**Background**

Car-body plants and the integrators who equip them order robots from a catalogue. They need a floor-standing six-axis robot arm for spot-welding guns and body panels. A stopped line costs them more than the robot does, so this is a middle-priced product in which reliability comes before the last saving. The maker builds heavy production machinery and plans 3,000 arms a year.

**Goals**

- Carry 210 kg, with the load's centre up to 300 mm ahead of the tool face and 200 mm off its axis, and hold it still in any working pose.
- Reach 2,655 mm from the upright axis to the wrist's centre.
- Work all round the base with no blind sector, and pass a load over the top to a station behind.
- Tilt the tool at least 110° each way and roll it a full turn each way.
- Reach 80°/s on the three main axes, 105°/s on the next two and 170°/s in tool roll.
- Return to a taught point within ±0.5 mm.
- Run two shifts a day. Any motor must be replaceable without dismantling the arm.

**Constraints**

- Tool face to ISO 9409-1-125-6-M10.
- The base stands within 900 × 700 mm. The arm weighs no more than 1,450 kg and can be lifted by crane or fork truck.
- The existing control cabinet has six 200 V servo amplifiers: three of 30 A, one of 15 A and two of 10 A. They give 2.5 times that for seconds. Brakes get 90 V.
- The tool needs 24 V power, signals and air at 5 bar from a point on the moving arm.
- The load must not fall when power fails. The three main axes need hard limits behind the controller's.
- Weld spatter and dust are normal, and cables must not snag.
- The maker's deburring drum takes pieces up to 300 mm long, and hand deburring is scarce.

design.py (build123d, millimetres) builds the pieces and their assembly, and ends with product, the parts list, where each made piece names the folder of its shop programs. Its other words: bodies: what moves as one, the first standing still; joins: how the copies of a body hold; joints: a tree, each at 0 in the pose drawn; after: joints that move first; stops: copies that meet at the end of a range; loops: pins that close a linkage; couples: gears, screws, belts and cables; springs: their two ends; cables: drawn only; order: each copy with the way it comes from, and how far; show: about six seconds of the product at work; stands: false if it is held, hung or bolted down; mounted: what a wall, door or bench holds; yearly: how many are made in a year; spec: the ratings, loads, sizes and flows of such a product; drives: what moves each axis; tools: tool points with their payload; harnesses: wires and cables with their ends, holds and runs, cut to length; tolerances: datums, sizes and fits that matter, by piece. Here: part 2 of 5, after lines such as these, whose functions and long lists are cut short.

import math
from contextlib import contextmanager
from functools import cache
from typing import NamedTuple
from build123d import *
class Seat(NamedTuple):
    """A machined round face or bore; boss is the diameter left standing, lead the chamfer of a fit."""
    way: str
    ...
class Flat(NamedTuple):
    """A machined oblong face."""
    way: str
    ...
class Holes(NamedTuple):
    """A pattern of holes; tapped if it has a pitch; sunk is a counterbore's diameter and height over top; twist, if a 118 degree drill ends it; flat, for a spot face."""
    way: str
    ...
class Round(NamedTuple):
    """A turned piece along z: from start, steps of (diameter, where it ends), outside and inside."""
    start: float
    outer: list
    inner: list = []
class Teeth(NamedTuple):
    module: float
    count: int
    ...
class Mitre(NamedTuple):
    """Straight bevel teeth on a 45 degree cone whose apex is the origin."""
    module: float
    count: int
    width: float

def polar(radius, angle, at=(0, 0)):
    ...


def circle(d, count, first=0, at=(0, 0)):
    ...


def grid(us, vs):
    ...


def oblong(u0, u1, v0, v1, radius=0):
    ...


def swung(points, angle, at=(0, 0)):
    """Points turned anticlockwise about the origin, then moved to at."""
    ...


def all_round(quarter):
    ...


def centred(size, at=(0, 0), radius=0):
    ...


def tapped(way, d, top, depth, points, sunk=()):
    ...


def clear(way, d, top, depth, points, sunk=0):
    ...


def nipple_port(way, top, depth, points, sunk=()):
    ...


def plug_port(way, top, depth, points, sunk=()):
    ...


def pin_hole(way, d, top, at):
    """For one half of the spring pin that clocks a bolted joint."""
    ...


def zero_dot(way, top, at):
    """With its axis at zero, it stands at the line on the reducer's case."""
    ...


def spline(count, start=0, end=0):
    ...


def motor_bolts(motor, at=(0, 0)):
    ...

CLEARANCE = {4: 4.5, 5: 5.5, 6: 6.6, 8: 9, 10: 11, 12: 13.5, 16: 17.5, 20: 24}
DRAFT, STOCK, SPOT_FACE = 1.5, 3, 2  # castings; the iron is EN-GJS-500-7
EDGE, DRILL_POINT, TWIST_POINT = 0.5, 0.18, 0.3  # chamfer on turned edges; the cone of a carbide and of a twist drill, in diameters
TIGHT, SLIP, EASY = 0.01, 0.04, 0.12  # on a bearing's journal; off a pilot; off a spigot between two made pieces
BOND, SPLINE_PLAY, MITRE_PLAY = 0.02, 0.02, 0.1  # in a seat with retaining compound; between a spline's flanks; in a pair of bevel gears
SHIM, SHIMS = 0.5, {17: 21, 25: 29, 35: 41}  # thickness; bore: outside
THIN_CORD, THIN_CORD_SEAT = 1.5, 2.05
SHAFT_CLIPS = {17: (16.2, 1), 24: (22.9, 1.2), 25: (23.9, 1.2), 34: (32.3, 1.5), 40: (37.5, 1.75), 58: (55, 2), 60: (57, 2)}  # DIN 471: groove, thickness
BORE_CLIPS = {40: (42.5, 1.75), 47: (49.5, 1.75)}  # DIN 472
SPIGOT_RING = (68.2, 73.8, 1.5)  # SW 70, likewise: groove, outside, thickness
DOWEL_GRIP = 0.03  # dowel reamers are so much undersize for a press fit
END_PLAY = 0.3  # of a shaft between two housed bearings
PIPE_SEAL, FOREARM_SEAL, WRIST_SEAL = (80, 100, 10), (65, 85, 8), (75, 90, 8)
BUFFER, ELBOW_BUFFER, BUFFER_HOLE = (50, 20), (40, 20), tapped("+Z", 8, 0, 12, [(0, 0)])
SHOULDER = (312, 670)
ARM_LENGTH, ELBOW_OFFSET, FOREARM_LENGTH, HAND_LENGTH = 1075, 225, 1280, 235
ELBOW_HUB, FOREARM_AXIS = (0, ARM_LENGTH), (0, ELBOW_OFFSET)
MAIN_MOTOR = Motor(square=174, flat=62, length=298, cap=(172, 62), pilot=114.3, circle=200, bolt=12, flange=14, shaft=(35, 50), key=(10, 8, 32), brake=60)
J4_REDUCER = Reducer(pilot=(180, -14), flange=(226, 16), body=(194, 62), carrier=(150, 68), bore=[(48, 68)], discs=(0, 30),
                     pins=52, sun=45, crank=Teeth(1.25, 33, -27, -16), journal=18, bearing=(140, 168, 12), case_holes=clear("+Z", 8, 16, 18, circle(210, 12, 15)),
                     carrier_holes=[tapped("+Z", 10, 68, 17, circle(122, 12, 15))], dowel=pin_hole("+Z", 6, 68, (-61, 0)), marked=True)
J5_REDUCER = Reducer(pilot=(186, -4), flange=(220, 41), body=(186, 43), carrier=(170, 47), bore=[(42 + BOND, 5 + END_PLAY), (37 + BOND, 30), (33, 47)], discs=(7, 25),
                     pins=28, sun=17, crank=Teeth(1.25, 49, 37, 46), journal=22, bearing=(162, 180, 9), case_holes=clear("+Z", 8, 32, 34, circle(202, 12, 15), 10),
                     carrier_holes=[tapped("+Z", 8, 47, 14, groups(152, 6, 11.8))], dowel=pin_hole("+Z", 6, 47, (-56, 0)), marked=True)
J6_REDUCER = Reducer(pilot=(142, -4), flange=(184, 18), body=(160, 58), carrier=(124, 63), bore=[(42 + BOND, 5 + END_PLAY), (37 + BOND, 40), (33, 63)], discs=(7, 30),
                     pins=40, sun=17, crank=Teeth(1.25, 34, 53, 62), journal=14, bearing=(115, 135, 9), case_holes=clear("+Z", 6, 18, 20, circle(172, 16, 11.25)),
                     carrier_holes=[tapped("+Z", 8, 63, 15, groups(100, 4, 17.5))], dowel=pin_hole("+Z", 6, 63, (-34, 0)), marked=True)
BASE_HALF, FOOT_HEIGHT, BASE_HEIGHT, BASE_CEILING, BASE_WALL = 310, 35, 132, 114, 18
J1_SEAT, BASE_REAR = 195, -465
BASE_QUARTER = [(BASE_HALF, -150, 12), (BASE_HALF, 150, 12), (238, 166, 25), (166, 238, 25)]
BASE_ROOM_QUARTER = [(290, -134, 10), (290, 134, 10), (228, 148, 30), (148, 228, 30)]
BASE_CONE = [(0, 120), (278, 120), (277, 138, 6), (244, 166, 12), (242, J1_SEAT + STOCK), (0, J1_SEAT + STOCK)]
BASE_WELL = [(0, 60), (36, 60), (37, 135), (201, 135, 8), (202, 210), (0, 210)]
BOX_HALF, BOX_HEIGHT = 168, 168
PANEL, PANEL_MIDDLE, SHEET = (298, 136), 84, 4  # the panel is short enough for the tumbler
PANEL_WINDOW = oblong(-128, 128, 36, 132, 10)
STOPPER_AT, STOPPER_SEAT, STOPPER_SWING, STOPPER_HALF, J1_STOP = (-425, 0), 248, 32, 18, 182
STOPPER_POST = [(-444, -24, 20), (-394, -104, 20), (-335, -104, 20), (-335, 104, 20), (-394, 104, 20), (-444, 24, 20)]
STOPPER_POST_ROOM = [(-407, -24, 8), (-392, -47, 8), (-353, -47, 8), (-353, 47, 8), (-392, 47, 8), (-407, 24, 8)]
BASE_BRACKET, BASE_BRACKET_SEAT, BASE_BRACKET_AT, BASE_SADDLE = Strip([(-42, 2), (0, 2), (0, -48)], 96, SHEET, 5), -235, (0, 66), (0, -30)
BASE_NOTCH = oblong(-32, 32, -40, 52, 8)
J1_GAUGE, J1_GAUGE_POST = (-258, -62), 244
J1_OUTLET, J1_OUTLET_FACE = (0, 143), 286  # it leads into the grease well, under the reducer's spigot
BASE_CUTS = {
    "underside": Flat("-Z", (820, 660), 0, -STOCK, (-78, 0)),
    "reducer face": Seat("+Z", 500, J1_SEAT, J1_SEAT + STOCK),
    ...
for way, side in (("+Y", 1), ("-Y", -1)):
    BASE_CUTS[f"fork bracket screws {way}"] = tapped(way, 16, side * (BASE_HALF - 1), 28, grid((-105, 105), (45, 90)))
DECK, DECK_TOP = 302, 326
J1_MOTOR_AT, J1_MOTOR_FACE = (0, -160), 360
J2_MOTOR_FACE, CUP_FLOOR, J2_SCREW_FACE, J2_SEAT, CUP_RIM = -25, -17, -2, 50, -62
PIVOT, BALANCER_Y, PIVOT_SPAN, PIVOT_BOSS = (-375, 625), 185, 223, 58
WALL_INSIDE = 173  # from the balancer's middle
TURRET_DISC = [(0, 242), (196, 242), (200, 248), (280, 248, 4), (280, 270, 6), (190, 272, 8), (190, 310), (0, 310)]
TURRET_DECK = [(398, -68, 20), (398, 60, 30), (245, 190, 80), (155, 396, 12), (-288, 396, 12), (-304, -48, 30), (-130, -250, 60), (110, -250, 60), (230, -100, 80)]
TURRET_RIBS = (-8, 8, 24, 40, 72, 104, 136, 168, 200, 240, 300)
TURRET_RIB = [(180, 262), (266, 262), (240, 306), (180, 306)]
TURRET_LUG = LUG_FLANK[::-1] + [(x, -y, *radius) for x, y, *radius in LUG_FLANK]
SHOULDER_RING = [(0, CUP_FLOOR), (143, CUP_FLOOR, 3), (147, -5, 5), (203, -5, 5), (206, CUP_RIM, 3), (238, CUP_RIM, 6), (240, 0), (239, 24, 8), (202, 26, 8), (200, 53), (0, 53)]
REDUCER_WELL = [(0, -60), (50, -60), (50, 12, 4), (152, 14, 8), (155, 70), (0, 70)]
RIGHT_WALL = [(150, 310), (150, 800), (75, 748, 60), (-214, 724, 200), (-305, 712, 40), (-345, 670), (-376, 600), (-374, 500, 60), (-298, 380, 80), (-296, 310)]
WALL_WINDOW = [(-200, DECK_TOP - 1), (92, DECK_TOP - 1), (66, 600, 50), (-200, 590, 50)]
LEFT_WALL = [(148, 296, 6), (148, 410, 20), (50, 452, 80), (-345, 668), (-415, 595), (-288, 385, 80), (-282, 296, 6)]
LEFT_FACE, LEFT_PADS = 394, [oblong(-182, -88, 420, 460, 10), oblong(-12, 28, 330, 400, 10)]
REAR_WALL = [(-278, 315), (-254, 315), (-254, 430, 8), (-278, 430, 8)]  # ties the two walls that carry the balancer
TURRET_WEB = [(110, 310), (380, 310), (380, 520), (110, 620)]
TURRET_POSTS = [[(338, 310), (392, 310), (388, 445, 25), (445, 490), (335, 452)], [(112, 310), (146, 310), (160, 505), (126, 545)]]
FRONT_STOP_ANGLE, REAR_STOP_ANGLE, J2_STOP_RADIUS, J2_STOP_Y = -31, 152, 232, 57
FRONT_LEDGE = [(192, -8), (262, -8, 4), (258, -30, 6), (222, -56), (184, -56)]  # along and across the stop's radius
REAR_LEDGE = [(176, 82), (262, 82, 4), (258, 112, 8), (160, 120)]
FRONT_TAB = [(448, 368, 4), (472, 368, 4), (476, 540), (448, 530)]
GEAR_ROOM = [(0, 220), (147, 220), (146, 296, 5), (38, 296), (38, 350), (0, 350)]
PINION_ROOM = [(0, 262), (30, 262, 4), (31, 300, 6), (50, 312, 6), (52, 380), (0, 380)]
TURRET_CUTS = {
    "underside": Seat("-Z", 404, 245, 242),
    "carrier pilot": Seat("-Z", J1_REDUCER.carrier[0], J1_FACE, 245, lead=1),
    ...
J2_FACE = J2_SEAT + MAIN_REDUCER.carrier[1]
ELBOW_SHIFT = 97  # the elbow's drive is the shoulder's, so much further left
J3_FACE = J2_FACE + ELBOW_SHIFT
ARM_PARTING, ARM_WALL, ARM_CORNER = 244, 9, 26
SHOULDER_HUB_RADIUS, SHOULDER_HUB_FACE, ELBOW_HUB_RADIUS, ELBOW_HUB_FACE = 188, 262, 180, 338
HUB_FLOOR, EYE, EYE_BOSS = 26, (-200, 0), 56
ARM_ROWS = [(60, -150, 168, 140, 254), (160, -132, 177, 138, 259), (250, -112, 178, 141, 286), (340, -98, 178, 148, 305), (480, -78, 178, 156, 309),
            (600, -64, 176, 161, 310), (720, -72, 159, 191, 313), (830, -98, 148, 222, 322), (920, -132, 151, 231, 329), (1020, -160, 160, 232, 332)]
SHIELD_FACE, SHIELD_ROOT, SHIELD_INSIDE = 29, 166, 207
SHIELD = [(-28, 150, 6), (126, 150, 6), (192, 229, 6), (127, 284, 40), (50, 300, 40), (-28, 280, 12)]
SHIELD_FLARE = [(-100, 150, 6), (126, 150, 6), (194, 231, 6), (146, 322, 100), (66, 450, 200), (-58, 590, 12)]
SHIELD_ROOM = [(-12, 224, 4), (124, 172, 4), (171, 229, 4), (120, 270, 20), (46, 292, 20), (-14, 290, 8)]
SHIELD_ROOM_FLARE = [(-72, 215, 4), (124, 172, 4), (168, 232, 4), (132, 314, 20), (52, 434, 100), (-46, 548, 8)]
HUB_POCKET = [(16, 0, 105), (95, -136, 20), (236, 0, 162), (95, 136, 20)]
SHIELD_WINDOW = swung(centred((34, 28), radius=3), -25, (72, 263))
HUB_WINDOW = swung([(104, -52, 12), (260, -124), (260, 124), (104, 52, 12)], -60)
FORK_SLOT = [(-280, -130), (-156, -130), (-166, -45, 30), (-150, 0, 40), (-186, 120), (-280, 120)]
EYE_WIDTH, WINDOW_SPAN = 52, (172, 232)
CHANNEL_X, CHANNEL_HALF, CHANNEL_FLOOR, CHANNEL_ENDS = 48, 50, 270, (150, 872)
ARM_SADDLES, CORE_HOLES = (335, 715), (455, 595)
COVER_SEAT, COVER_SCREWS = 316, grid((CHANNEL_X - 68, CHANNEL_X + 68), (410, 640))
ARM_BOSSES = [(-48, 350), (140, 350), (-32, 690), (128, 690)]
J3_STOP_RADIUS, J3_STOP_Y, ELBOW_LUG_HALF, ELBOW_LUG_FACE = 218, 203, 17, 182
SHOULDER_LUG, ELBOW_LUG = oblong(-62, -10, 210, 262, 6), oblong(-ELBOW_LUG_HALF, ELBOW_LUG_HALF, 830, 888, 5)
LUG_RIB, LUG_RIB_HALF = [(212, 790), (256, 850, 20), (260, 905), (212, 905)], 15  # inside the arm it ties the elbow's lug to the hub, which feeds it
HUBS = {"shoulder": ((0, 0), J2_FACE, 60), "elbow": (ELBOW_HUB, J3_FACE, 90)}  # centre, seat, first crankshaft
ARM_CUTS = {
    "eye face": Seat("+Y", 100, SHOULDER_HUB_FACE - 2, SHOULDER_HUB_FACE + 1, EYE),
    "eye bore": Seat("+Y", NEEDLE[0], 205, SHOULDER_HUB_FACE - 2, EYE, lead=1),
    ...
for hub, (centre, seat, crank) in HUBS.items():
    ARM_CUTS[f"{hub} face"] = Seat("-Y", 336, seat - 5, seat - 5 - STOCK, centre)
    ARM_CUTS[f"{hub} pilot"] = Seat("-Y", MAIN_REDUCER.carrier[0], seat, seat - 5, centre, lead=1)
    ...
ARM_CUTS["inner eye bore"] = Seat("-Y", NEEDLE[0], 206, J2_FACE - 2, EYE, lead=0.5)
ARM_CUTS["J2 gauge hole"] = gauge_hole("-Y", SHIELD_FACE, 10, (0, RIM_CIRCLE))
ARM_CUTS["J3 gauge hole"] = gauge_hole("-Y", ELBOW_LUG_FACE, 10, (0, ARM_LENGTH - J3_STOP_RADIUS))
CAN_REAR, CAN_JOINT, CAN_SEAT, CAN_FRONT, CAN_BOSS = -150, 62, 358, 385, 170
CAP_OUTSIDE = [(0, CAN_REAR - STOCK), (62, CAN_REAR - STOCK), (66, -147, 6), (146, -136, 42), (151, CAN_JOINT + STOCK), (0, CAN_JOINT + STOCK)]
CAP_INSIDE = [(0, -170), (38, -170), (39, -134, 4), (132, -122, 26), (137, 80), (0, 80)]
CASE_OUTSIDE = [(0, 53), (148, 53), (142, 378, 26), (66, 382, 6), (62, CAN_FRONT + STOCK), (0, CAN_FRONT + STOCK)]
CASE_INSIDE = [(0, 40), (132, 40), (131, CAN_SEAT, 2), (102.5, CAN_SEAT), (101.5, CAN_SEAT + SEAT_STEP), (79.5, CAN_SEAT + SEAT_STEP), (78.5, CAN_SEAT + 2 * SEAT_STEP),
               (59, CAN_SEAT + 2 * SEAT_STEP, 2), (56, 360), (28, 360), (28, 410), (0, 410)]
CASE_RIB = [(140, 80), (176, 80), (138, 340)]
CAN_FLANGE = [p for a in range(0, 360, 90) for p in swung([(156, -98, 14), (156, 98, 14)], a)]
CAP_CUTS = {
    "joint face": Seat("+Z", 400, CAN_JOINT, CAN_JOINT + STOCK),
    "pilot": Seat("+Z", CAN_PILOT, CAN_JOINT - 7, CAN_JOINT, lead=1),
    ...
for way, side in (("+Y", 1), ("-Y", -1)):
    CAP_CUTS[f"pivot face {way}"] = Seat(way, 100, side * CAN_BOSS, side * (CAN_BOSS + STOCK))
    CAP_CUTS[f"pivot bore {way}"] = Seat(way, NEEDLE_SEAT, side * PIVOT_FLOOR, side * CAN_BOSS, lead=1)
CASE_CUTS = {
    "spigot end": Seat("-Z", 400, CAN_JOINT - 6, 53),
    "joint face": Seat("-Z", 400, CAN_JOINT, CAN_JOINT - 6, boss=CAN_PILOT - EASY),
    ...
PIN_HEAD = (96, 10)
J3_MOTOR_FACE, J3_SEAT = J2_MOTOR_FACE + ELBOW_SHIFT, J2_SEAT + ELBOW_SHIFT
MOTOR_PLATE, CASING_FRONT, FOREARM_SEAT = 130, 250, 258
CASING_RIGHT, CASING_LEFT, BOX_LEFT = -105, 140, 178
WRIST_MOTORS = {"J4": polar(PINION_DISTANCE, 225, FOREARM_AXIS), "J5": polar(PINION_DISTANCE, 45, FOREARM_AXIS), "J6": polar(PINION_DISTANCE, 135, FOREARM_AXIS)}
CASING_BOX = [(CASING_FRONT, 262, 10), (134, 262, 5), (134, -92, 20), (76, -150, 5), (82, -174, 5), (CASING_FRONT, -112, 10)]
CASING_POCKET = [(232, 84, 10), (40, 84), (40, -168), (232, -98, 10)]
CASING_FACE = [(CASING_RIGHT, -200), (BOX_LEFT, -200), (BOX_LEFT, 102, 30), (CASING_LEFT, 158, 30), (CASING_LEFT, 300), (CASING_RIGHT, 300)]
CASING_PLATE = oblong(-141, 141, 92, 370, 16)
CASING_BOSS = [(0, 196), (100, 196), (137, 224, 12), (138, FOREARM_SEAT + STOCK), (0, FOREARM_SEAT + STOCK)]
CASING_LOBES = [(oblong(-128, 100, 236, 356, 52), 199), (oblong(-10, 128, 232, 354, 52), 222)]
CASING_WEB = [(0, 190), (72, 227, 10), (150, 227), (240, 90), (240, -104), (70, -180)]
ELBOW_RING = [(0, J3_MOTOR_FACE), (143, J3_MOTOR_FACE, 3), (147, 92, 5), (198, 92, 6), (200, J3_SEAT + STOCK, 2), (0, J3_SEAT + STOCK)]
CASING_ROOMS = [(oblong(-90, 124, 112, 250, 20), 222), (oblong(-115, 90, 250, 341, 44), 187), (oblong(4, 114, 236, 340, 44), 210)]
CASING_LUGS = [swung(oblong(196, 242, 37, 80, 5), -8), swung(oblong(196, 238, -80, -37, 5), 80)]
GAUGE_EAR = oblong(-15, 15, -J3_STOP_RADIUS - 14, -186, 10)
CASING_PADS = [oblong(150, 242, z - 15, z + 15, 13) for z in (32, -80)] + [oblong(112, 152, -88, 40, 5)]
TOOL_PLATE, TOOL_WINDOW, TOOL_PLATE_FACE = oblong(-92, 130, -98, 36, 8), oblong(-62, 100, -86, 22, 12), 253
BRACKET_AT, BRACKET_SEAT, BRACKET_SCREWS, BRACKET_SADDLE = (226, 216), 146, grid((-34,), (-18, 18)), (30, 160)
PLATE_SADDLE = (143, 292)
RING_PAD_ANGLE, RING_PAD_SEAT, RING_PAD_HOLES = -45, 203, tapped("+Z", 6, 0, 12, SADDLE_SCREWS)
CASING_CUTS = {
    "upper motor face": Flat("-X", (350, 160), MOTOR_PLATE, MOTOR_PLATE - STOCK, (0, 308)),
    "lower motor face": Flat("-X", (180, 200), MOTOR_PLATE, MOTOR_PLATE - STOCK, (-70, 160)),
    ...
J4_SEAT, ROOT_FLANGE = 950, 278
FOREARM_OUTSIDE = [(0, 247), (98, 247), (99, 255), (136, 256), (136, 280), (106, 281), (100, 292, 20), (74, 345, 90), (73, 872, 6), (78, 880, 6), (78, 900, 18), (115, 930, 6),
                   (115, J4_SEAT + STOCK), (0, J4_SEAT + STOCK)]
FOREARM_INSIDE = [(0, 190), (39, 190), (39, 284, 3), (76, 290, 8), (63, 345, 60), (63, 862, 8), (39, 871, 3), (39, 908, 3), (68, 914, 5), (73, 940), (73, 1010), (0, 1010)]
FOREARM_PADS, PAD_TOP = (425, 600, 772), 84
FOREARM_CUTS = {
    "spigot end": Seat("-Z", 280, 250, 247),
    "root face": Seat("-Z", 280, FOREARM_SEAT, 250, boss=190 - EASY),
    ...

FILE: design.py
# ---------------------------------------------------------------- wrist: from its centre, x along J4, y along J5
WRIST_SEAT, WRIST_FLANGE, J5_SEAT = -240, -222, -50
J4_FACE = J4_SEAT + J4_REDUCER.carrier[1] - FOREARM_LENGTH
WRIST_SCREWS, WRIST_PIN = circle(175, 16, 3.75), polar(87.5, 15)
ADAPTER = Round(J4_FACE - 3, [(196, WRIST_SEAT), (146 - EASY, WRIST_SEAT + 5)], [(J4_REDUCER.carrier[0], J4_FACE), (60, WRIST_SEAT + 5)])
ADAPTER_HOLES = {"carrier screws": clear("+Z", 10, WRIST_SEAT - 6, 18, J4_REDUCER.carrier_holes[0].points, 11), "wrist screws": tapped("+Z", 8, WRIST_SEAT, 28, WRIST_SCREWS),
                 "wrist pin": pin_hole("+Z", 6, WRIST_SEAT, WRIST_PIN), "carrier pin": pin_hole("-Z", 6, J4_FACE, J4_REDUCER.dowel.points[0]),
                 "zero dot": zero_dot("+Y", ADAPTER.outer[0][0] / 2, (0, J4_FACE + 1))}
# J4's grease goes in at the adapter, through the reducer, and out at the forearm's nose
J4_INLET_TURN, J4_INLET = Rot(0, 0, -30), nipple_port("+X", ADAPTER.outer[0][0] / 2, 8, [(0, WRIST_SEAT - 11)])
J4_INLET_WAYS = [J4_INLET, Holes("+X", 7, J4_INLET.top, 69, J4_INLET.points)]
WRIST_NECK = [(0, WRIST_SEAT - STOCK), (98, WRIST_SEAT - STOCK), (98, WRIST_FLANGE + 2, 2), (77, WRIST_FLANGE + 2, 6), (74, -196, 14), (55, -176, 25), (49, 0), (0, 0)]
WRIST_BARREL = [(0, J5_SEAT - STOCK), (110, J5_SEAT - STOCK), (110, -27, 6), (88, -22, 15), (63, 4, 25), (58, 85, 8), (40.5, 86), (40.5, 118), (0, 118)]
WRIST_BORE = [(0, -290), (38, -290), (38, -10), (0, -10)]
WRIST_ROOM = [(0, -100), (42, -100), (42, 26, 8), (18, 27), (18, 160), (0, 160)]
STOP_PAD, STOP_PAD_AT, STOP_PAD_SEAT, STOP_PAD_SCREWS = (46, 36, 6), (-149, 0), 50, grid((-15,), (-10, 10))
STOP_PAD_HOLES = clear("+Z", 5, 2.5, 4, STOP_PAD_SCREWS, 3.5)
NECK_SCREWS = J5_REDUCER.case_holes.points[5:7]  # these two lie over the neck, and their holes end short of its grease room
WRIST_CUTS = {
    "flange face": Seat("-X", 204, WRIST_SEAT, WRIST_SEAT - STOCK),
    "adapter pilot": Seat("-X", 146, WRIST_SEAT + 6, WRIST_SEAT, lead=THIN_CORD_SEAT),
    "cartridge pilot": Seat("-X", 112, WRIST_FLANGE, WRIST_SEAT + 6, lead=1),
    "flange back": Seat("-X", 204, WRIST_FLANGE + 4, WRIST_FLANGE, boss=157),
    "reducer face": Seat("-Y", 228, J5_SEAT, J5_SEAT - 9),
    "reducer pilot": Seat("-Y", J5_REDUCER.pilot[0], J5_SEAT + 5, J5_SEAT, lead=THIN_CORD_SEAT),
    "spigot end": Seat("+Y", 90, 115, 118),
    "spigot": Seat("+Y", 110, 101, 115, boss=70 + TIGHT, lead=0.5),
    "seal land": Seat("+Y", 110, 87, 101, boss=WRIST_SEAL[0] - SLIP, lead=0.5),
    "ring groove": Seat("+Y", 72, 111, 112.6, boss=SPIGOT_RING[0]),
    "shaft bearings": Seat("+Y", 47, 34, 115, lead=0.5),
    "gear hole": Seat("+Y", 44, 25, 34),
    "clip groove": Seat("+Y", BORE_CLIPS[47][0], 108, 109.85),
    "flange screws": Holes("-X", CLEARANCE[8], WRIST_SEAT, 20, WRIST_SCREWS),
    "flange pin": pin_hole("-X", 6, WRIST_SEAT, WRIST_PIN),
    "cartridge screws": tapped("-X", 6, WRIST_FLANGE, 13, circle(95, 4, 45)),
    "reducer screws": tapped("-Y", 8, J5_SEAT, 29, [at for at in J5_REDUCER.case_holes.points if at not in NECK_SCREWS]),
    "blind reducer screws": tapped("-Y", 8, J5_SEAT, 14, NECK_SCREWS),
}
for way, side in (("+Z", 1), ("-Z", -1)):
    WRIST_CUTS[f"pad screws {way}"] = tapped(way, 5, side * STOP_PAD_SEAT, 7.5, swung(STOP_PAD_SCREWS, 0, STOP_PAD_AT))
# Bevel gears and what sits on them are measured from the cone's apex. Where a head overhangs two unlike bearings, the larger stands next to it
J5_MITRE, J6_MITRE = Mitre(2.5, 27, 12), Mitre(2.5, 16, 8)
CARTRIDGE = Round(75, [(70, 222), (112 - EASY, 233)], [(55, 85), (50, 170), (55, 182), (58, 233)])
CARTRIDGE_HOLES = clear("+Z", 6, 227, 7, WRIST_CUTS["cartridge screws"].points, 6)
J5_BEVEL_PINION = Round(28, [(44, 72), (41, 75 - SHIM), (35 + TIGHT, 86), (34.5, 169), (35 + TIGHT, 178), (32.5, 181), (35, 191), (29, 203), (34, 223)],
                        [(44, 27), (35, 41 + END_PLAY), (30, 68), (24, 223)])
# Two dog-point screws reach through this pinion's hub into the groove of the outer spacer, and so hold the J6 pinion in it
DOG_SCREW, DOG_AT, DOG_GROOVE = Round(0, [(3.5, 1.3), (5, 8)]), 49.5, 27.4
DOG_HOLES = [tapped(way, 5, side * J5_BEVEL_PINION.outer[0][0] / 2, 9, [(0, DOG_AT)]) for way, side in (("+X", 1), ("-X", -1))]
J5_BEVEL_SPLINE, LOCK_NUT = spline(32, 203, 223), (35, 1.5, 52, 8)  # KM7: thread, pitch, outside, height
J6_BEVEL_PINION = Round(20, [(21, 31 - SHIM), (17 + TIGHT, 68), (SHAFT_CLIPS[17][0], 69.1), (16.9, 133), (11.2, 145), (16, 160)])
J6_BEVEL_SPLINE = spline(14, 145, 160)
J5_BEVEL_WHEEL, J5_SUN = Round(30, [(29, 46 - SHIM), (25 + TIGHT, 80), (SHAFT_CLIPS[25][0], 81.3), (24.9, 83), (18, 86), (23.75, 96)]), Teeth(1.25, J5_REDUCER.sun, 86, 96)
J6_BEVEL_WHEEL, J6_SUN = Round(20, [(29, 31 - SHIM), (25 + TIGHT, 75), (SHAFT_CLIPS[25][0], 76.3), (24.9, 78), (18, 87), (23.75, 97)]), Teeth(1.25, J6_REDUCER.sun, 87, 97)
CROSS_SHAFT, CROSS_SPLINE = Round(20, [(31, 34 - SHIM), (25 + TIGHT, 108), (19, 120), (24, 134), (SHAFT_CLIPS[24][0], 135.3), (24, 138)]), spline(22, 120, 138)
TRANSFER_GEAR, TRANSFER_TEETH = Round(108, [(31, 116), (64, 134)], [(20, 134)]), Teeth(2, 30, 116, 134)
IDLER = Round(116, [(64, 134)], [(35, 118), (40 - TIGHT, 130), (BORE_CLIPS[40][0], 131.85), (40, 134)])
IDLER_PIN = Round(99, [(16.03, 113), (23, 118), (17 + TIGHT, 130), (SHAFT_CLIPS[17][0], 131.1), (16.9, 134)])
SPACERS = {"Cartridge spacer": Round(85, [(40, 170)], [(35.2, 170)]), "Pinion inner spacer": Round(41, [(21, 61)], [(17.2, 61)]),
           "Pinion outer spacer": Round(41 + END_PLAY, [(29.8, DOG_AT - 1.8), (DOG_GROOVE, DOG_AT + 1.8), (29.8, 61)], [(25, 61)]),
           "Cross inner spacer": Round(46, [(31, 96)], [(25.2, 96)]), "Cross outer spacer": Round(46, [(46.8, 96)], [(41, 96)]),
           "J5 input spacer": Round(9, [(28.5, 27)], [(25.2, 27)]), "J6 input spacer": Round(9, [(28.5, 37)], [(25.2, 37)])}

# ---------------------------------------------------------------- hand: from the wrist's centre, x along J6, y along J5
J6_SEAT, HAND_HALF, PLATE_INSIDE, PLATE_OUTSIDE = 155, 92, -94, -115
GEAR_STEP = TRANSFER_TEETH.module * TRANSFER_TEETH.count
IDLER_AT, BEVEL_AT = (GEAR_STEP, 0), (2 * GEAR_STEP, 0)
SEAL_LIP, CASE_BACK, CASE_FLOOR, CASE_FACE, COVER_FACE = 89, 94, 113, 141, 154
GEAR_CASE = [(-68, -74, 66), (174, -52, 52), (174, 52, 52), (-68, 74, 66)]
GEAR_CASE_ROOM = [(-51, -55, 48), (158, -34, 34), (158, 34, 34), (-51, 55, 48)]
BRIDGE = [(J6_SEAT + STOCK, PLATE_INSIDE - STOCK), (J6_SEAT + STOCK, 108), (104, 108), (124, 50, 60), (124, -30, 30), (76, PLATE_INSIDE - STOCK)]
BRIDGE_FACE = [(PLATE_INSIDE - 10, -HAND_HALF), (44, -HAND_HALF, 70), (110, -34), (110, 34), (44, HAND_HALF, 70), (PLATE_INSIDE - 10, HAND_HALF)]
BRIDGE_ARCH, BEVEL_BOX = 114, 34
J5_STOP = 127  # where the bridge lies flat on a stop pad
# Five M12 hold 2,100 N m by friction; two dowels, pressed into both pieces, take the rest of J5's peak
PLATE_SCREWS, PLATE_PINS = [(125, -67), (137, -28), (138, 0), (137, 28), (125, 67)], grid((119,), (-42, 42))
COVER_POINTS = [(-59, 0), (-30, -52), (-30, 52), (40, -55), (40, 55), (112, -49), (112, 49), (166, 0)]
SWING_CUTS = {
    "reducer face": Flat("+X", (200, 210), J6_SEAT, J6_SEAT + STOCK, (-6.5, 0)),
    "reducer pilot": Seat("+X", J6_REDUCER.pilot[0], J6_SEAT - 5, J6_SEAT, lead=THIN_CORD_SEAT),
    "wheel room": Seat("+X", 48, 126, J6_SEAT - 5),
    "plate face": Flat("-Y", (110, 210), PLATE_INSIDE, PLATE_INSIDE - STOCK, (115, 0)),
    "cover face": Flat("+Y", (270, 170), CASE_FACE, CASE_FACE + STOCK, (53, 0)),
    "support bore": Seat("+Y", WRIST_SEAL[1], SEAL_LIP + 3, CASE_FLOOR, lead=0.5),
    "seal lip": Seat("+Y", 80, SEAL_LIP - 1, SEAL_LIP + 3),
    "shaft bearings": Seat("+Y", 47, 34, CASE_FLOOR, BEVEL_AT, lead=0.5),
    "gear hole": Seat("+Y", 44, 10, 34, BEVEL_AT),
    "clip groove": Seat("+Y", BORE_CLIPS[47][0], 108, 109.85, BEVEL_AT),
    "idler pin": Holes("+Y", 16, CASE_FLOOR, 22, [IDLER_AT], reamed=True),
    "reducer screws": tapped("+X", 6, J6_SEAT, 13, J6_REDUCER.case_holes.points),
    "plate screws": tapped("-Y", 12, PLATE_INSIDE, 24, PLATE_SCREWS),
    "plate pins": Holes("-Y", 12 - DOWEL_GRIP, PLATE_INSIDE, 19, PLATE_PINS, reamed=True),
    "cover screws": tapped("+Y", 6, CASE_FACE, 12, COVER_POINTS),
}
SIDE_PLATE = [(-HAND_HALF, -HAND_HALF, 91), (J6_SEAT, -HAND_HALF, 8), (J6_SEAT, HAND_HALF, 8), (-HAND_HALF, HAND_HALF, 91)]
PLATE_CUTS = {
    "inner face": Flat("+Y", (280, 210), PLATE_INSIDE, PLATE_INSIDE + STOCK, (32, 0)),
    "carrier pilot": Seat("+Y", J5_REDUCER.carrier[0], PLATE_INSIDE - 3, PLATE_INSIDE, lead=0.5),
    "carrier screws": clear("-Y", 8, -106, 16, swung(J5_REDUCER.carrier_holes[0].points, 180), 9),
    "bridge screws": clear("-Y", 12, -103, 13, PLATE_SCREWS, 12),
    "pins": Holes("-Y", 12 - DOWEL_GRIP, PLATE_OUTSIDE + 2, 23, PLATE_PINS, sunk=(16, 2), reamed=True),
    "carrier pin": pin_hole("+Y", 6, PLATE_INSIDE - 3, swung(J5_REDUCER.dowel.points, 180)[0]),
    "zero dot": zero_dot("+Z", HAND_HALF, (0, PLATE_INSIDE - 4)),
    "jacking holes": tapped("-Y", 8, PLATE_OUTSIDE, 24, grid((144,), (-52, 52))),
    "grease outlet": plug_port("-Y", PLATE_OUTSIDE + 3, 19, [(-25, 0)], (19, 3)),
}
COVER_CUTS = {
    "inner face": Flat("-Y", (270, 170), CASE_FACE, CASE_FACE - STOCK, (53, 0)),
    "screws": clear("+Y", 6, CASE_FACE + 6, 10, COVER_POINTS, 7),
    "grease inlet": nipple_port("+Y", COVER_FACE - 3, 13, [(GEAR_STEP, 22)], (19, 3)),
    "grease outlets": plug_port("+Y", COVER_FACE - 2, 15, [(-20, -22), (135, -12)], (19, 2)),
}
# The tool face is ISO 9409-1-125-6-M10
J6_FACE, TOOL_TURN = J6_SEAT + J6_REDUCER.carrier[1], -17.5  # turned so that the tool's holes miss the sealant round the crank gears
TOOL_FLANGE = Round(J6_FACE - 3, [(160 - SLIP, HAND_LENGTH)], [(J6_REDUCER.carrier[0], J6_FACE), (0, HAND_LENGTH - 8), (80, HAND_LENGTH)])
FLANGE_HOLES = {"carrier screws": clear("+Z", 8, J6_FACE + 8, 10, J6_REDUCER.carrier_holes[0].points, 9), "tool screws": tapped("+Z", 10, HAND_LENGTH, 24, circle(125, 6, TOOL_TURN)),
                "tool pin": Holes("+Z", 10, HAND_LENGTH, 10, [polar(62.5, TOOL_TURN + 30)], reamed=True),
                "grease outlet": nipple_port("+Z", HAND_LENGTH - 8, 12, [polar(15, 60)]),  # the wrist's grease leaves here after it has passed J6's reducer
                "carrier pin": pin_hole("-Z", 6, J6_FACE, J6_REDUCER.dowel.points[0]), "zero dot": zero_dot("+Y", 80, (0, J6_FACE + 1))}


# ---------------------------------------------------------------- sketches and features

def sense(way):
    return 1 if way[0] == "+" else -1


def spot(axis, level, at=(0, 0)):
    return {"X": (level, at[0], at[1]), "Y": (at[0], level, at[1]), "Z": (at[0], at[1], level)}[axis[-1]]


def on(way, level=0, at=(0, 0), turn=0):
    """The place whose z points that way."""
    return Location(Plane(spot(way, level, at), spot(way, 0, (1, 0)), spot(way, sense(way)))) * Rot(0, 0, turn)


def corners(points):
    """For each corner (u, v) or (u, v, radius): the point itself, or the start, middle and end of its arc."""
    result = []
    for before, here, after in zip(points[-1:] + points[:-1], points, points[1:] + points[:1]):
        p, radius = Vector(here[:2]), here[2] if len(here) > 2 else 0
        a, b = (Vector(before[:2]) - p).normalized(), (Vector(after[:2]) - p).normalized()
        half = math.acos(max(-1, min(1, a.dot(b)))) / 2
        arc = [p + a * radius / math.tan(half), p + (a + b).normalized() * radius * (1 / math.sin(half) - 1), p + b * radius / math.tan(half)] if radius else [p]
        result.append([(q.X, q.Y) for q in arc])
    return result


def outline(points, axis="Z", level=0):
    """A face through corners, square to the axis."""
    rounded, edges = [[spot(axis, level, p) for p in corner] for corner in corners(list(points))], []
    for corner, following in zip(rounded, rounded[1:] + rounded[:1]):
        if len(corner) == 3:
            edges.append(Edge.make_three_point_arc(*corner))
        edges.append(Edge.make_line(corner[-1], following[0]))
    return Face(Wire(edges))


def prism(points, axis, start, end):
    return Solid.extrude(outline(points, axis, start), Vector(spot(axis, end - start)))


def drafted(points, axis, start, end, edge=0, draft=DRAFT):
    """A prism that tapers from start to end, where its edge is rounded."""
    face, way = outline(points, axis, start), Vector(spot(axis, end - start))
    solid = Solid.extrude_taper(face if face.normal_at().dot(way) > 0 else outline(points[::-1], axis, start), way, draft)
    return solid.fillet(edge, solid.faces().sort_by(Axis((0, 0, 0), way))[-1].edges()) if edge else solid


def parted(points, axis, start, parting, end, edge=0):
    """A prism with draft to both sides of the parting."""
    return drafted(points, axis, parting, start, edge).fuse(drafted(points, axis, parting, end, edge))


def spun(profile, axis="Z", at=(0, 0)):
    """A profile of (radius, level) corners, revolved."""
    return on("+" + axis, 0, at) * Solid.revolve(outline(profile, "Y"), 360, Axis.Z)


def rod(d, axis, start, end, at=(0, 0), bore=0):
    return spun(oblong(bore / 2, d / 2, min(start, end), max(start, end)), axis, at)


def boss(d, axis, start, end, at=(0, 0), edge=3):
    """A cast boss, d across at its end."""
    return spun([(0, start), (d / 2 + abs(end - start) * math.tan(math.radians(DRAFT)), start), (d / 2, end, edge), (0, end)], axis, at)


def blend(part, solid, radius):
    """Adds solids with a fillet along the seam."""
    add(solid)
    fillet(part.edges(Select.NEW), radius)


def cut(*solids):
    add(list(solids), mode=Mode.SUBTRACT)


def tap_drill(holes):
    """Diameter and depth of the drill for these holes."""
    if holes.pitch:
        return round(holes.d - holes.pitch + 0.01, 1), holes.depth + 2.5 * holes.pitch
    if holes.reamed:
        return round(holes.d) - (0.2 if holes.d <= 13 else 0.5), holes.depth + 1.5
    return holes.d, holes.depth


def cutters(feature):
    """The solids that a machined feature takes away."""
    if isinstance(feature, Holes):
        (d, depth), r = tap_drill(feature), feature.d / 2
        mouth = [(0, feature.sunk[1] + 1), (feature.sunk[0] / 2, feature.sunk[1] + 1), (feature.sunk[0] / 2, 0), (r, 0)] if feature.sunk else [(0, 2), (r, 2)]
        core = [(d / 2, -feature.depth), (d / 2, -depth)] if d != feature.d else []
        hole = spun(mouth + [(r, -feature.depth)] + core + [(0, -depth - (TWIST_POINT if feature.twist else DRILL_POINT) * d * (d <= 25 and not feature.flat))])
        return [on(feature.way, feature.top, at) * hole for at in feature.points]
    place, height = on(feature.way, feature.floor, feature.at), abs(feature.top - feature.floor)
    if isinstance(feature, Flat):
        u, v = feature.size[0] / 2, feature.size[1] / 2
        return [place * prism(oblong(-u, u, -v, v, 25), "Z", 0, height)]
    r, core, lead = feature.d / 2, feature.boss / 2, feature.lead
    mouth = [(r, height), (core, height)]
    if lead:
        mouth = [(r, height), (core - lead, height), (core, height - lead)] if core else [(r, height - lead), (r + lead, height), (0, height)]
    return [place * spun([(core, 0), (r, 0), *mouth])]


def machine(*features):
    for kinds in ((Seat, Flat), (Holes,)):
        if tools := [tool for feature in features if isinstance(feature, kinds) for tool in cutters(feature)]:
            cut(*tools)


def contour(start, steps, side):
    """The (radius, z) corners of turned steps, outside (side 1) or inside (-1), with their free edges chamfered."""
    points = []
    for k, (d, end) in enumerate(steps):
        before, after = (side * (d - steps[n][0]) / 2 if 0 <= n < len(steps) else d for n in (k - 1, k + 1))
        first, last = (EDGE * (d > 10 and rise > 1.5) for rise in (before, after))
        points += [(d / 2 - side * first, start)] * bool(first) + [(d / 2, start + first), (d / 2, end - last)] + [(d / 2 - side * last, end)] * bool(last)
        start = end
    return points


def turn(piece):
    inside = contour(piece.start, piece.inner or [(0, piece.outer[-1][1])], -1)
    revolve(outline(contour(piece.start, piece.outer, 1) + inside[::-1], "Y"), Axis.Z)


def half_tooth(teeth, radius):
    """Half the angle that an involute tooth takes up at this radius."""
    pitch = teeth.module * teeth.count / 2
    pressure, here = math.radians(teeth.angle), math.acos(min(1, pitch * math.cos(math.radians(teeth.angle)) / radius))
    return math.degrees((math.pi * teeth.module / 2 - teeth.backlash) / (2 * pitch) + math.tan(pressure) - pressure - math.tan(here) + here)


def gear_face(teeth):
    pitch = teeth.module * teeth.count / 2
    root, tip, edges = pitch - 1.25 * teeth.module, pitch + 1.05 * teeth.module, []
    foot = max(root, pitch * math.cos(math.radians(teeth.angle)))

    def point(radius, k, side):
        return (*polar(radius, 360 * k / teeth.count + side * half_tooth(teeth, radius)), teeth.start)

    for k in range(teeth.count):
        for side in (-1, 1):
            edges.append(Edge.make_three_point_arc(*(point(r, k, side) for r in (foot, 0.55 * foot + 0.45 * tip, tip))))
            edges += [Edge.make_line(point(root, k, side), point(foot, k, side))] if foot > root else []
        edges += [Edge.make_line(point(tip, k, -1), point(tip, k, 1)), Edge.make_line(point(root, k, 1), point(root, k + 1, -1))]
    return Face(Wire.combine(edges)[0])


def hob(*toothings):
    for teeth in toothings:
        rim = Wire.make_circle(teeth.module * (teeth.count / 2 + 1.2), Plane.XY.offset(teeth.start))
        extrude(Face(rim, [gear_face(teeth).outer_wire()]), teeth.end - teeth.start, dir=(0, 0, 1), mode=Mode.SUBTRACT)


def spline_hole(count):
    """The broach's outline for a splined hub."""
    gaps, radii = spline(count)._replace(backlash=-SPLINE_PLAY / 2), [count / 2 + rise for rise in (-1.1, -0.65, -0.35, 0, 0.35, 0.7, 1.05)]
    return [polar(r, 360 * k / count + side * half_tooth(gaps, r)) for k in range(count) for side in (-1, 1) for r in radii[::-side]]


def broach(piece, count):
    cut(prism(spline_hole(count), "Z", piece.start, piece.outer[-1][1]))


def keyway(motor):
    """Width, reach from the axis, and end of the keyway in a motor's pinion."""
    return motor.key[0], motor.shaft[0] / 2 + 3.3, 0.92 * motor.shaft[1] // 1


def mitre_point(mitre, rise, across=0, toe=False):
    """A point of the back cone, so far over the pitch cone; at the toe it is drawn in toward the apex."""
    pitch = mitre.module * mitre.count / 2
    point = Vector(pitch + rise * math.sqrt(0.5), across, pitch - rise * math.sqrt(0.5))
    return point * (1 - mitre.width / (pitch * math.sqrt(2))) if toe else point


def mitre_flank(mitre):
    """(rise, half width) of a tooth gap at its root, middle and top."""
    virtual = Teeth(mitre.module, mitre.count * math.sqrt(2), backlash=MITRE_PLAY / 2)
    pitch = virtual.module * virtual.count / 2
    return [polar(r, 180 / virtual.count - half_tooth(virtual, r), (-pitch, 0)) for r in (pitch + f * mitre.module for f in (-1.3, 0, 1.2))]


def mitre_profile(mitre, shaft):
    """Outer and inner (radius, z) corners of a bevel gear on its shaft; the front is faced flat at the toe's tips."""
    head = [(round(p.X, 2), round(p.Z, 2)) for p in (mitre_point(mitre, rise * mitre.module, toe=toe) for rise, toe in ((1, True), (1, False), (-2, False)))]
    return head + [(shaft.outer[0][0] / 2, head[-1][1])] + contour(head[-1][1], shaft.outer, 1)[2:], contour(head[0][1], shaft.inner or [(0, shaft.outer[-1][1])], -1)


def bevel_gear(mitre, shaft):
    outside, inside = mitre_profile(mitre, shaft)
    revolve(outline(outside + inside[::-1], "Y"), Axis.Z)
    sections = []
    for size in (0.45, 1.03):
        left, right = ([mitre_point(mitre, rise, side * half) * size for rise, half in mitre_flank(mitre)] for side in (1, -1))
        sections.append(Wire([Edge.make_three_point_arc(*left), Edge.make_line(left[2], right[2]), Edge.make_three_point_arc(*right[::-1]), Edge.make_line(right[0], left[0])]))
    gap = Solid.make_loft(sections, ruled=True)
    cut(*(Rot(0, 0, 360 * (k + 0.5) / mitre.count) * gap for k in range(mitre.count)))


def bent(strip):
    path, t, sides = [Vector(p) for p in strip.path], strip.thickness, ([], [])
    ways = [(b - a).normalized() for a, b in zip(path, path[1:])]
    for p, before, after in zip(path, ways[:1] + ways, ways + ways[-1:]):
        left, bend = Vector(-before.Y - after.Y, before.X + after.X) / (1 + before.dot(after)), before.cross(after).Z
        for side, points in zip((1, -1), sides):
            q = p + left * side * t / 2
            points.append((q.X, q.Y, 0 if not bend else strip.radius if bend * side > 0 else strip.radius + t))
    return prism(sides[0] + sides[1][::-1], "Y", -strip.width / 2, strip.width / 2)


def smoothed(rows, count=25):
    """Rows at even steps, on curves that pass through the given ones without overshooting."""
    rates = [[(v - u) / (b[0] - a[0]) for u, v in zip(a, b)] for a, b in zip(rows, rows[1:])]
    slopes = [rates[0], *([2 * p * q / (p + q) if p * q > 0 else 0 for p, q in zip(a, b)] for a, b in zip(rates, rates[1:])), rates[-1]]
    result = []
    for i in range(count):
        z = rows[0][0] + (rows[-1][0] - rows[0][0]) * i / (count - 1)
        k = min(sum(row[0] <= z for row in rows), len(rows) - 1) - 1
        h = rows[k + 1][0] - rows[k][0]
        t = (z - rows[k][0]) / h
        result.append([(1 + 2 * t) * (1 - t) ** 2 * a + t * (1 - t) ** 2 * h * p + t * t * (3 - 2 * t) * b + t * t * (t - 1) * h * q
                       for a, b, p, q in zip(rows[k], rows[k + 1], slopes[k], slopes[k + 1])])
    return result


# ---------------------------------------------------------------- castings: as cast, then machined

@cache
def base_outside():
    with BuildPart() as base:
        add(drafted(all_round(BASE_QUARTER), "Z", -STOCK, BASE_HEIGHT, 8))
        blend(base, spun(BASE_CONE), 5)
        blend(base, drafted(oblong(BASE_REAR + 2, -175, -BOX_HALF, BOX_HALF, 14), "Z", -STOCK, BOX_HEIGHT, 8), 3)
        blend(base, drafted(centred((2 * BASE_HALF - 6,) * 2, radius=30), "Z", -STOCK, FOOT_HEIGHT, 4), 3)
        add(prism(centred((PANEL[0] + 2, PANEL[1] + 4), (0, PANEL_MIDDLE), 6), "X", BASE_REAR, BASE_REAR + 14))
        blend(base, drafted(STOPPER_POST, "Z", BOX_HEIGHT - 10, STOPPER_SEAT + STOCK), 5)
        add(boss(28, "Z", BOX_HEIGHT - 10, J1_GAUGE_POST, J1_GAUGE))
        add(drafted(oblong(-24, 24, 230, J1_OUTLET_FACE + 4, 6), "Z", BASE_HEIGHT - 6, 160, 4))
    return base.part


@cache
def base_room():
    with BuildPart() as room:
        add(drafted(all_round(BASE_ROOM_QUARTER), "Z", -40, BASE_CEILING, 6))
        add(drafted(oblong(BASE_REAR + 20, -270, BASE_WALL - BOX_HALF, BOX_HALF - BASE_WALL, 14), "Z", -40, BOX_HEIGHT - BASE_WALL, 6))
        add(prism(PANEL_WINDOW, "X", BASE_REAR - 10, BASE_REAR + 40))
        add(spun(BASE_WELL))
        add(drafted(STOPPER_POST_ROOM, "Z", BOX_HEIGHT - BASE_WALL - 1, STOPPER_SEAT - 24, 5))
        cut(*(Rot(0, 0, angle) * prism([(75, 125), (75, 96), (300, 20), (300, 125)], "Y", -8, 8) for angle in (0, 45, 90, 135, 225, 270, 315)))  # ribs
        cut(prism(oblong(BASE_BRACKET_SEAT, BASE_BRACKET_SEAT + 22, -54, 86, 4), "Z", 76, BASE_CEILING + 1))
        add(prism(BASE_NOTCH, "X", 270, BASE_HALF + 10))
    return room.part


def make_base():
    with BuildPart() as base:
        add(base_outside())
        cut(base_room())
        machine(*BASE_CUTS.values())
    return base.part


@cache
def turret_casting():
    left, right = BALANCER_Y + WALL_INSIDE, BALANCER_Y - WALL_INSIDE
    with BuildPart() as turret:
        add(spun(TURRET_DISC))
        add(prism(TURRET_LUG, "Z", 250, 268))
        deck = prism(TURRET_DECK, "Z", DECK, DECK_TOP)
        blend(turret, deck.fillet(5, deck.edges().filter_by(Plane.XY)), 8)
        blend(turret, [Rot(0, 0, angle) * prism(TURRET_RIB, "Y", -9, 9) for angle in TURRET_RIBS], 3)
        add(spun(SHOULDER_RING, "Y", SHOULDER))
        wall = parted(RIGHT_WALL, "Y", BALANCER_Y - PIVOT_SPAN, 0, right - 1, 8) - prism(WALL_WINDOW, "Y", -50, 30)
        blend(turret, wall, 5)
        add(parted(TURRET_WEB, "Y", -14, 0, 18))
        front_post, rear_post = (parted(post, "Y", CUP_RIM + 3, 0, 21, 6) for post in TURRET_POSTS)
        blend(turret, front_post, 8)
        add(rear_post)
        add(drafted(LEFT_WALL, "Y", left + 2, LEFT_FACE, 5))
        add([drafted(pad, "Y", LEFT_FACE - 2, LEFT_FACE + 4, 2) for pad in LEFT_PADS])
        add(prism(REAR_WALL, "Y", 0, left + 12))
        add([boss(2 * PIVOT_BOSS - 20, "Y", 0, BALANCER_Y - PIVOT_SPAN - STOCK, PIVOT), boss(2 * PIVOT_BOSS - 19, "Y", 0, right, PIVOT)])
        add(boss(2 * PIVOT_BOSS, "Y", left, BALANCER_Y + PIVOT_SPAN + STOCK, PIVOT))
        add(drafted(swung(FRONT_LEDGE, FRONT_STOP_ANGLE, SHOULDER), "Y", 0, 125))
        add(drafted(FRONT_TAB, "Y", 22, 123))
        add(drafted(swung(REAR_LEDGE, REAR_STOP_ANGLE, SHOULDER), "Y", 0, 84))
        add(rod(140, "Z", 276, J1_MOTOR_FACE - 10, J1_MOTOR_AT))
        add(rod(92, "Z", 262, 290, J1_MOTOR_AT))
        add(prism(centred((MAIN_MOTOR.square,) * 2, J1_MOTOR_AT, 14), "Z", J1_MOTOR_FACE - 22, J1_MOTOR_FACE + STOCK))
        add([rod(28, "Z", DECK_TOP - 5, J1_MOTOR_FACE - 10, at) for at in motor_bolts(MAIN_MOTOR, J1_MOTOR_AT)])
        cut(spun([*SHOULDER_RING[:4], (206, CUP_RIM), (0, CUP_RIM)], "Y", SHOULDER))
        add(drafted(centred((MAIN_MOTOR.square + 10,) * 2, SHOULDER, 14), "Y", CUP_FLOOR + 1, J2_MOTOR_FACE - STOCK))
        cut(spun(REDUCER_WELL, "Y", SHOULDER))
        cut(spun(GEAR_ROOM))
        cut(spun(PINION_ROOM, "Z", J1_MOTOR_AT))
    return turret.part


def shoulder_buffers():
    """Where the two J2 buffers sit on the turret's ledges."""
    axis = Pos(spot("Y", J2_STOP_Y, SHOULDER))
    return [axis * Rot(0, -FRONT_STOP_ANGLE, 0) * on("+Z", FRONT_LEDGE[0][1], (J2_STOP_RADIUS, 0)), axis * Rot(0, -REAR_STOP_ANGLE, 0) * on("-Z", REAR_LEDGE[0][1], (J2_STOP_RADIUS, 0))]


def make_turret():
    with BuildPart() as turret:
        add(turret_casting())
        machine(*TURRET_CUTS.values())
        cut(*(place * cutters(BUFFER_HOLE)[0] for place in shoulder_buffers()))
    return turret.part


def arm_section(row, wall=0):
    z, rear, front, right, left = row[0], row[1] + wall, row[2] - wall, row[3] + wall, row[4] - wall
    if wall:
        return outline(oblong(rear, front, right, left, ARM_CORNER - wall), "Z", z)
    near, far = ARM_PARTING - right, left - ARM_PARTING
    a, b, lean = min(ARM_CORNER, 0.7 * near), min(ARM_CORNER, 0.7 * far), math.tan(math.radians(3))
    return outline([(rear, ARM_PARTING), (rear + lean * near, right, a), (front - lean * near, right, a), (front, ARM_PARTING), (front - lean * far, left, b), (rear + lean * far, left, b)], "Z", z)


def arm_channel(wall=0):
    half, (start, end) = CHANNEL_HALF + wall, CHANNEL_ENDS
    floor = oblong(CHANNEL_X - half, CHANNEL_X + half, start, end - 120 + wall / 2, 12)
    top = oblong(CHANNEL_X - half - 6, CHANNEL_X + half + 6, start - 6, end + 3 * wall, 18)
    return Solid.make_loft([outline(floor, "Y", CHANNEL_FLOOR - wall).outer_wire(), outline(top, "Y", 330).outer_wire()], ruled=True)

@cache
def arm_outside():
    hub = [(-SHOULDER_HUB_RADIUS / 2, -160), (EYE[0] - EYE_BOSS - 27, 0, EYE_BOSS), (-SHOULDER_HUB_RADIUS / 2, 160)]
    with BuildPart() as arm:
        loft([arm_section(row) for row in smoothed(ARM_ROWS)])
        shield = Solid.make_loft([outline(SHIELD, "Y", SHIELD_FACE).outer_wire(), outline(SHIELD_FLARE, "Y", SHIELD_ROOT).outer_wire()], ruled=True)
        add(shield + prism(SHOULDER_LUG, "Y", SHIELD_FACE + 3, 140) - boss(2 * SHIELD_INSIDE, "Y", 0, J2_FACE + 1, edge=0))
        for centre, radius, start, end in (((0, 0), SHOULDER_HUB_RADIUS, J2_FACE, SHOULDER_HUB_FACE), (ELBOW_HUB, ELBOW_HUB_RADIUS, J3_FACE, ELBOW_HUB_FACE)):
            add(spun([(0, start - 5 - STOCK), (162, start - 5 - STOCK), (165, start - 2), (radius - (ARM_PARTING - start) / 30, start - 1, 6), (radius, ARM_PARTING),
                      (radius - (end - ARM_PARTING) / 30, end, 12), (0, end)], "Y", centre))
        add(parted(hub, "Y", J2_FACE + 2, ARM_PARTING, SHOULDER_HUB_FACE - 3, 6))
        add(boss(PIN_HEAD[0], "Y", ARM_PARTING, SHOULDER_HUB_FACE + 1, EYE, 0))
        add(boss(64, "Y", ARM_PARTING, ELBOW_HUB_FACE + 2 + STOCK, ELBOW_HUB, 0))
        add(prism(ELBOW_LUG, "Y", ELBOW_LUG_FACE, ARM_PARTING))
        add([boss(20, "Y", 290, COVER_SEAT, at, 1) for at in COVER_SCREWS] + [boss(30, "Y", 280, COVER_SEAT, at, 2) for at in ARM_BOSSES])
        cut(arm_channel())
        for centre, seat, crank in HUBS.values():
            cut(*(drafted(swung(HUB_POCKET, crank + angle, centre), "Y", seat + 160, seat + HUB_FLOOR + 2, 6) for angle in (60, 180, 300)))
    return arm.part


@cache
def arm_room():
    with BuildPart() as room:
        loft([arm_section(row, ARM_WALL) for row in smoothed(ARM_ROWS)[1:-1]])
        add(Solid.make_loft([outline(SHIELD_ROOM, "Y", SHIELD_FACE + 16).outer_wire(), outline(SHIELD_ROOM_FLARE, "Y", SHIELD_ROOT + 10).outer_wire()], ruled=True))
        cut(rod(2 * SHIELD_INSIDE + 32, "Y", 0, 155), rod(2 * ELBOW_HUB_RADIUS, "Y", 200, 350, ELBOW_HUB))
        cut(rod(2 * SHOULDER_HUB_RADIUS - 10, "Y", 0, 350))
        cut(arm_channel(ARM_WALL))
        cut(prism(LUG_RIB, "X", -LUG_RIB_HALF, LUG_RIB_HALF))
        add([rod(60, "Y", 230, 330, (CHANNEL_X, z)) for z in CORE_HOLES] + [prism(SHIELD_WINDOW, "Y", SHIELD_FACE - 5, SHIELD_FACE + 20)])
    return room.part


@cache
def arm_slotted():
    """With the fork for the balancer's eye, and the window in the hub's rim, whose lip is rounded."""
    window = prism(HUB_WINDOW, "Y", *WINDOW_SPAN)
    with BuildPart() as arm:
        add(arm_outside())
        cut(prism(FORK_SLOT, "Y", BALANCER_Y - EYE_WIDTH / 2 - 2, BALANCER_Y + EYE_WIDTH / 2 + 2), window)
        rim = [edge for edge in arm.edges() if abs(math.hypot(edge.center().X, edge.center().Z) - SHOULDER_HUB_RADIUS) < 4]
        fillet([edge for edge in rim if window.is_inside(edge.center(), 0.01)], 2)
    return arm.part


def make_lower_arm():
    with BuildPart() as arm:
        add(arm_slotted())
        cut(arm_room())
        machine(*ARM_CUTS.values())
    return arm.part


@cache
def cap_outside():
    with BuildPart() as cap:
        add(spun(CAP_OUTSIDE))
        blend(cap, drafted(CAN_FLANGE, "Z", CAN_JOINT + STOCK, CAN_JOINT - 26, 3), 2)
        for side in (1, -1):
            add(boss(68, "Y", side * 120, side * (CAN_BOSS + STOCK), edge=0))
    return cap.part


def make_balancer_cap():
    with BuildPart() as cap:
        add(cap_outside())
        cut(spun(CAP_INSIDE))
        machine(*CAP_CUTS.values())
    return cap.part


@cache
def case_outside():
    with BuildPart() as case:
        add(spun(CASE_OUTSIDE))
        blend(case, drafted(CAN_FLANGE, "Z", CASE_OUTSIDE[0][1], CAN_JOINT + 22, 2), 4)
        add([Rot(0, 0, angle) * (prism(CASE_RIB, "Y", -9, 9) & drafted(oblong(100, 200, -7, 7), "Z", 79, 341, draft=1)) for angle in range(45, 360, 90)])
    return case.part


def make_balancer_case():
    with BuildPart() as case:
        add(case_outside())
        cut(spun(CASE_INSIDE))
        machine(*CASE_CUTS.values())
    return case.part


def ring_pad():
    """The seat of the saddle behind the wrist motors."""
    return Rot(0, RING_PAD_ANGLE, 0) * on("+Z", RING_PAD_SEAT, (0, 102), -45)


@cache
def casing_casting():
    with BuildPart() as casing:
        add(prism(CASING_BOX, "Y", CASING_RIGHT - 1, BOX_LEFT + 1))
        add(prism(CASING_FACE, "X", 0, CASING_FRONT + 1), mode=Mode.INTERSECT)
        fillet([edge for edge in casing.edges() if abs(edge.tangent_at().Y) < 0.99], 3.5)
        blend(casing, spun(CASING_BOSS, "X", FOREARM_AXIS), 5)
        add([drafted(lobe, "X", 140, end, 8) for lobe, end in CASING_LOBES])
        blend(casing, drafted(CASING_PLATE, "X", MOTOR_PLATE - STOCK, 150, 4), 5)
        add([boss(22, "X", 145, 160, at, 6) for at in CASING_CUTS["wrist motor screws"].points if at[0] < CASING_RIGHT and at[1] < FOREARM_AXIS[1]])
        add([drafted(pad, "Y", CASING_RIGHT + 12, CASING_RIGHT - rise, 2) for pad, rise in zip(CASING_PADS, (7, 7, 4))])
        add([boss(26, "Y", -100, holes.top, holes.points[0], 2) for holes in (CASING_CUTS["gear grease inlet"], CASING_CUTS["gear grease outlet"])])
        add(drafted(oblong(170, 218, 182, 250, 8), "Y", 112, BRACKET_SEAT, 2))
        add(drafted(centred((22, 90), PLATE_SADDLE, 6), "Y", 118, BRACKET_SEAT, 2))
        add([boss(22, "Z", 340, 368, at, 2) for at in CASING_CUTS["top holes"].points])
        add(prism(TOOL_PLATE, "X", 236, TOOL_PLATE_FACE))
        cut(prism(CASING_POCKET, "Y", CASING_RIGHT + 16, BOX_LEFT - 16))
        add(prism(CASING_WEB, "Y", 100, 136))
        add(spun(ELBOW_RING, "Y"))
        add(prism(centred((MAIN_MOTOR.square,) * 2, radius=14), "Y", J3_MOTOR_FACE - STOCK, J3_MOTOR_FACE + 1))
        add(ring_pad() * prism(centred((92, 26), radius=5), "Z", -20, 0))
        add([prism(lug, "Y", 130, 216) for lug in CASING_LUGS])
        add(prism(GAUGE_EAR, "Y", 130, BOX_LEFT - 2))
        cut(rod(380, "Y", J3_SEAT + STOCK, 230))
        cut(Pos(0, ELBOW_SHIFT, 0) * spun([(0, -29), (50, -29), *REDUCER_WELL[2:]], "Y"))
        cut(prism(TOOL_WINDOW, "X", 220, 260))
        cut(casing_room())
    return casing.part


@cache
def casing_room():
    with BuildPart() as room:
        add([drafted(part, "X", 150, end, 5) for part, end in CASING_ROOMS])
        add(rod(184, "X", 150, 300, FOREARM_AXIS))
        cut(rod(412, "Y", 80, 200))
        cut(rod(46, "X", 140, 156, FOREARM_AXIS), rod(68, "X", 140, 187.5, WRIST_MOTORS["J4"]))
        add([rod(42 if axis == "J4" else 80, "X", 100, 242 if axis == "J4" else 160, at) for axis, at in WRIST_MOTORS.items()])
    return room.part


def make_elbow_casing():
    with BuildPart() as casing:
        add(casing_casting())
        machine(*CASING_CUTS.values())
        cut(*(ring_pad() * hole for hole in cutters(RING_PAD_HOLES)))
    return casing.part


@cache
def forearm_outside():
    with BuildPart() as forearm:
        add(spun(FOREARM_OUTSIDE))
        for z in FOREARM_PADS:
            blend(forearm, drafted(centred((62, 30), (0, z), 14), "Y", 55, PAD_TOP, 2), 4)
    return forearm.part


def make_forearm():
    with BuildPart() as forearm:
        add(forearm_outside())
        cut(spun(FOREARM_INSIDE))
        machine(*FOREARM_CUTS.values())
    return forearm.part


@cache
def wrist_outside():
    with BuildPart() as wrist:
        add(spun(WRIST_BARREL, "Y"))
        blend(wrist, spun(WRIST_NECK, "X"), 6)
        cut(*(drafted(centred((STOP_PAD[0] + 4, 80), STOP_PAD_AT), "Z", side * 70, side * STOP_PAD_SEAT, draft=3) for side in (1, -1)))
    return wrist.part


def wrist_room():
    return spun(WRIST_BORE, "X") + spun(WRIST_ROOM, "Y")


def make_wrist_body():
    with BuildPart() as wrist:
        add(wrist_outside())
        cut(wrist_room())
        machine(*WRIST_CUTS.values())
    return wrist.part
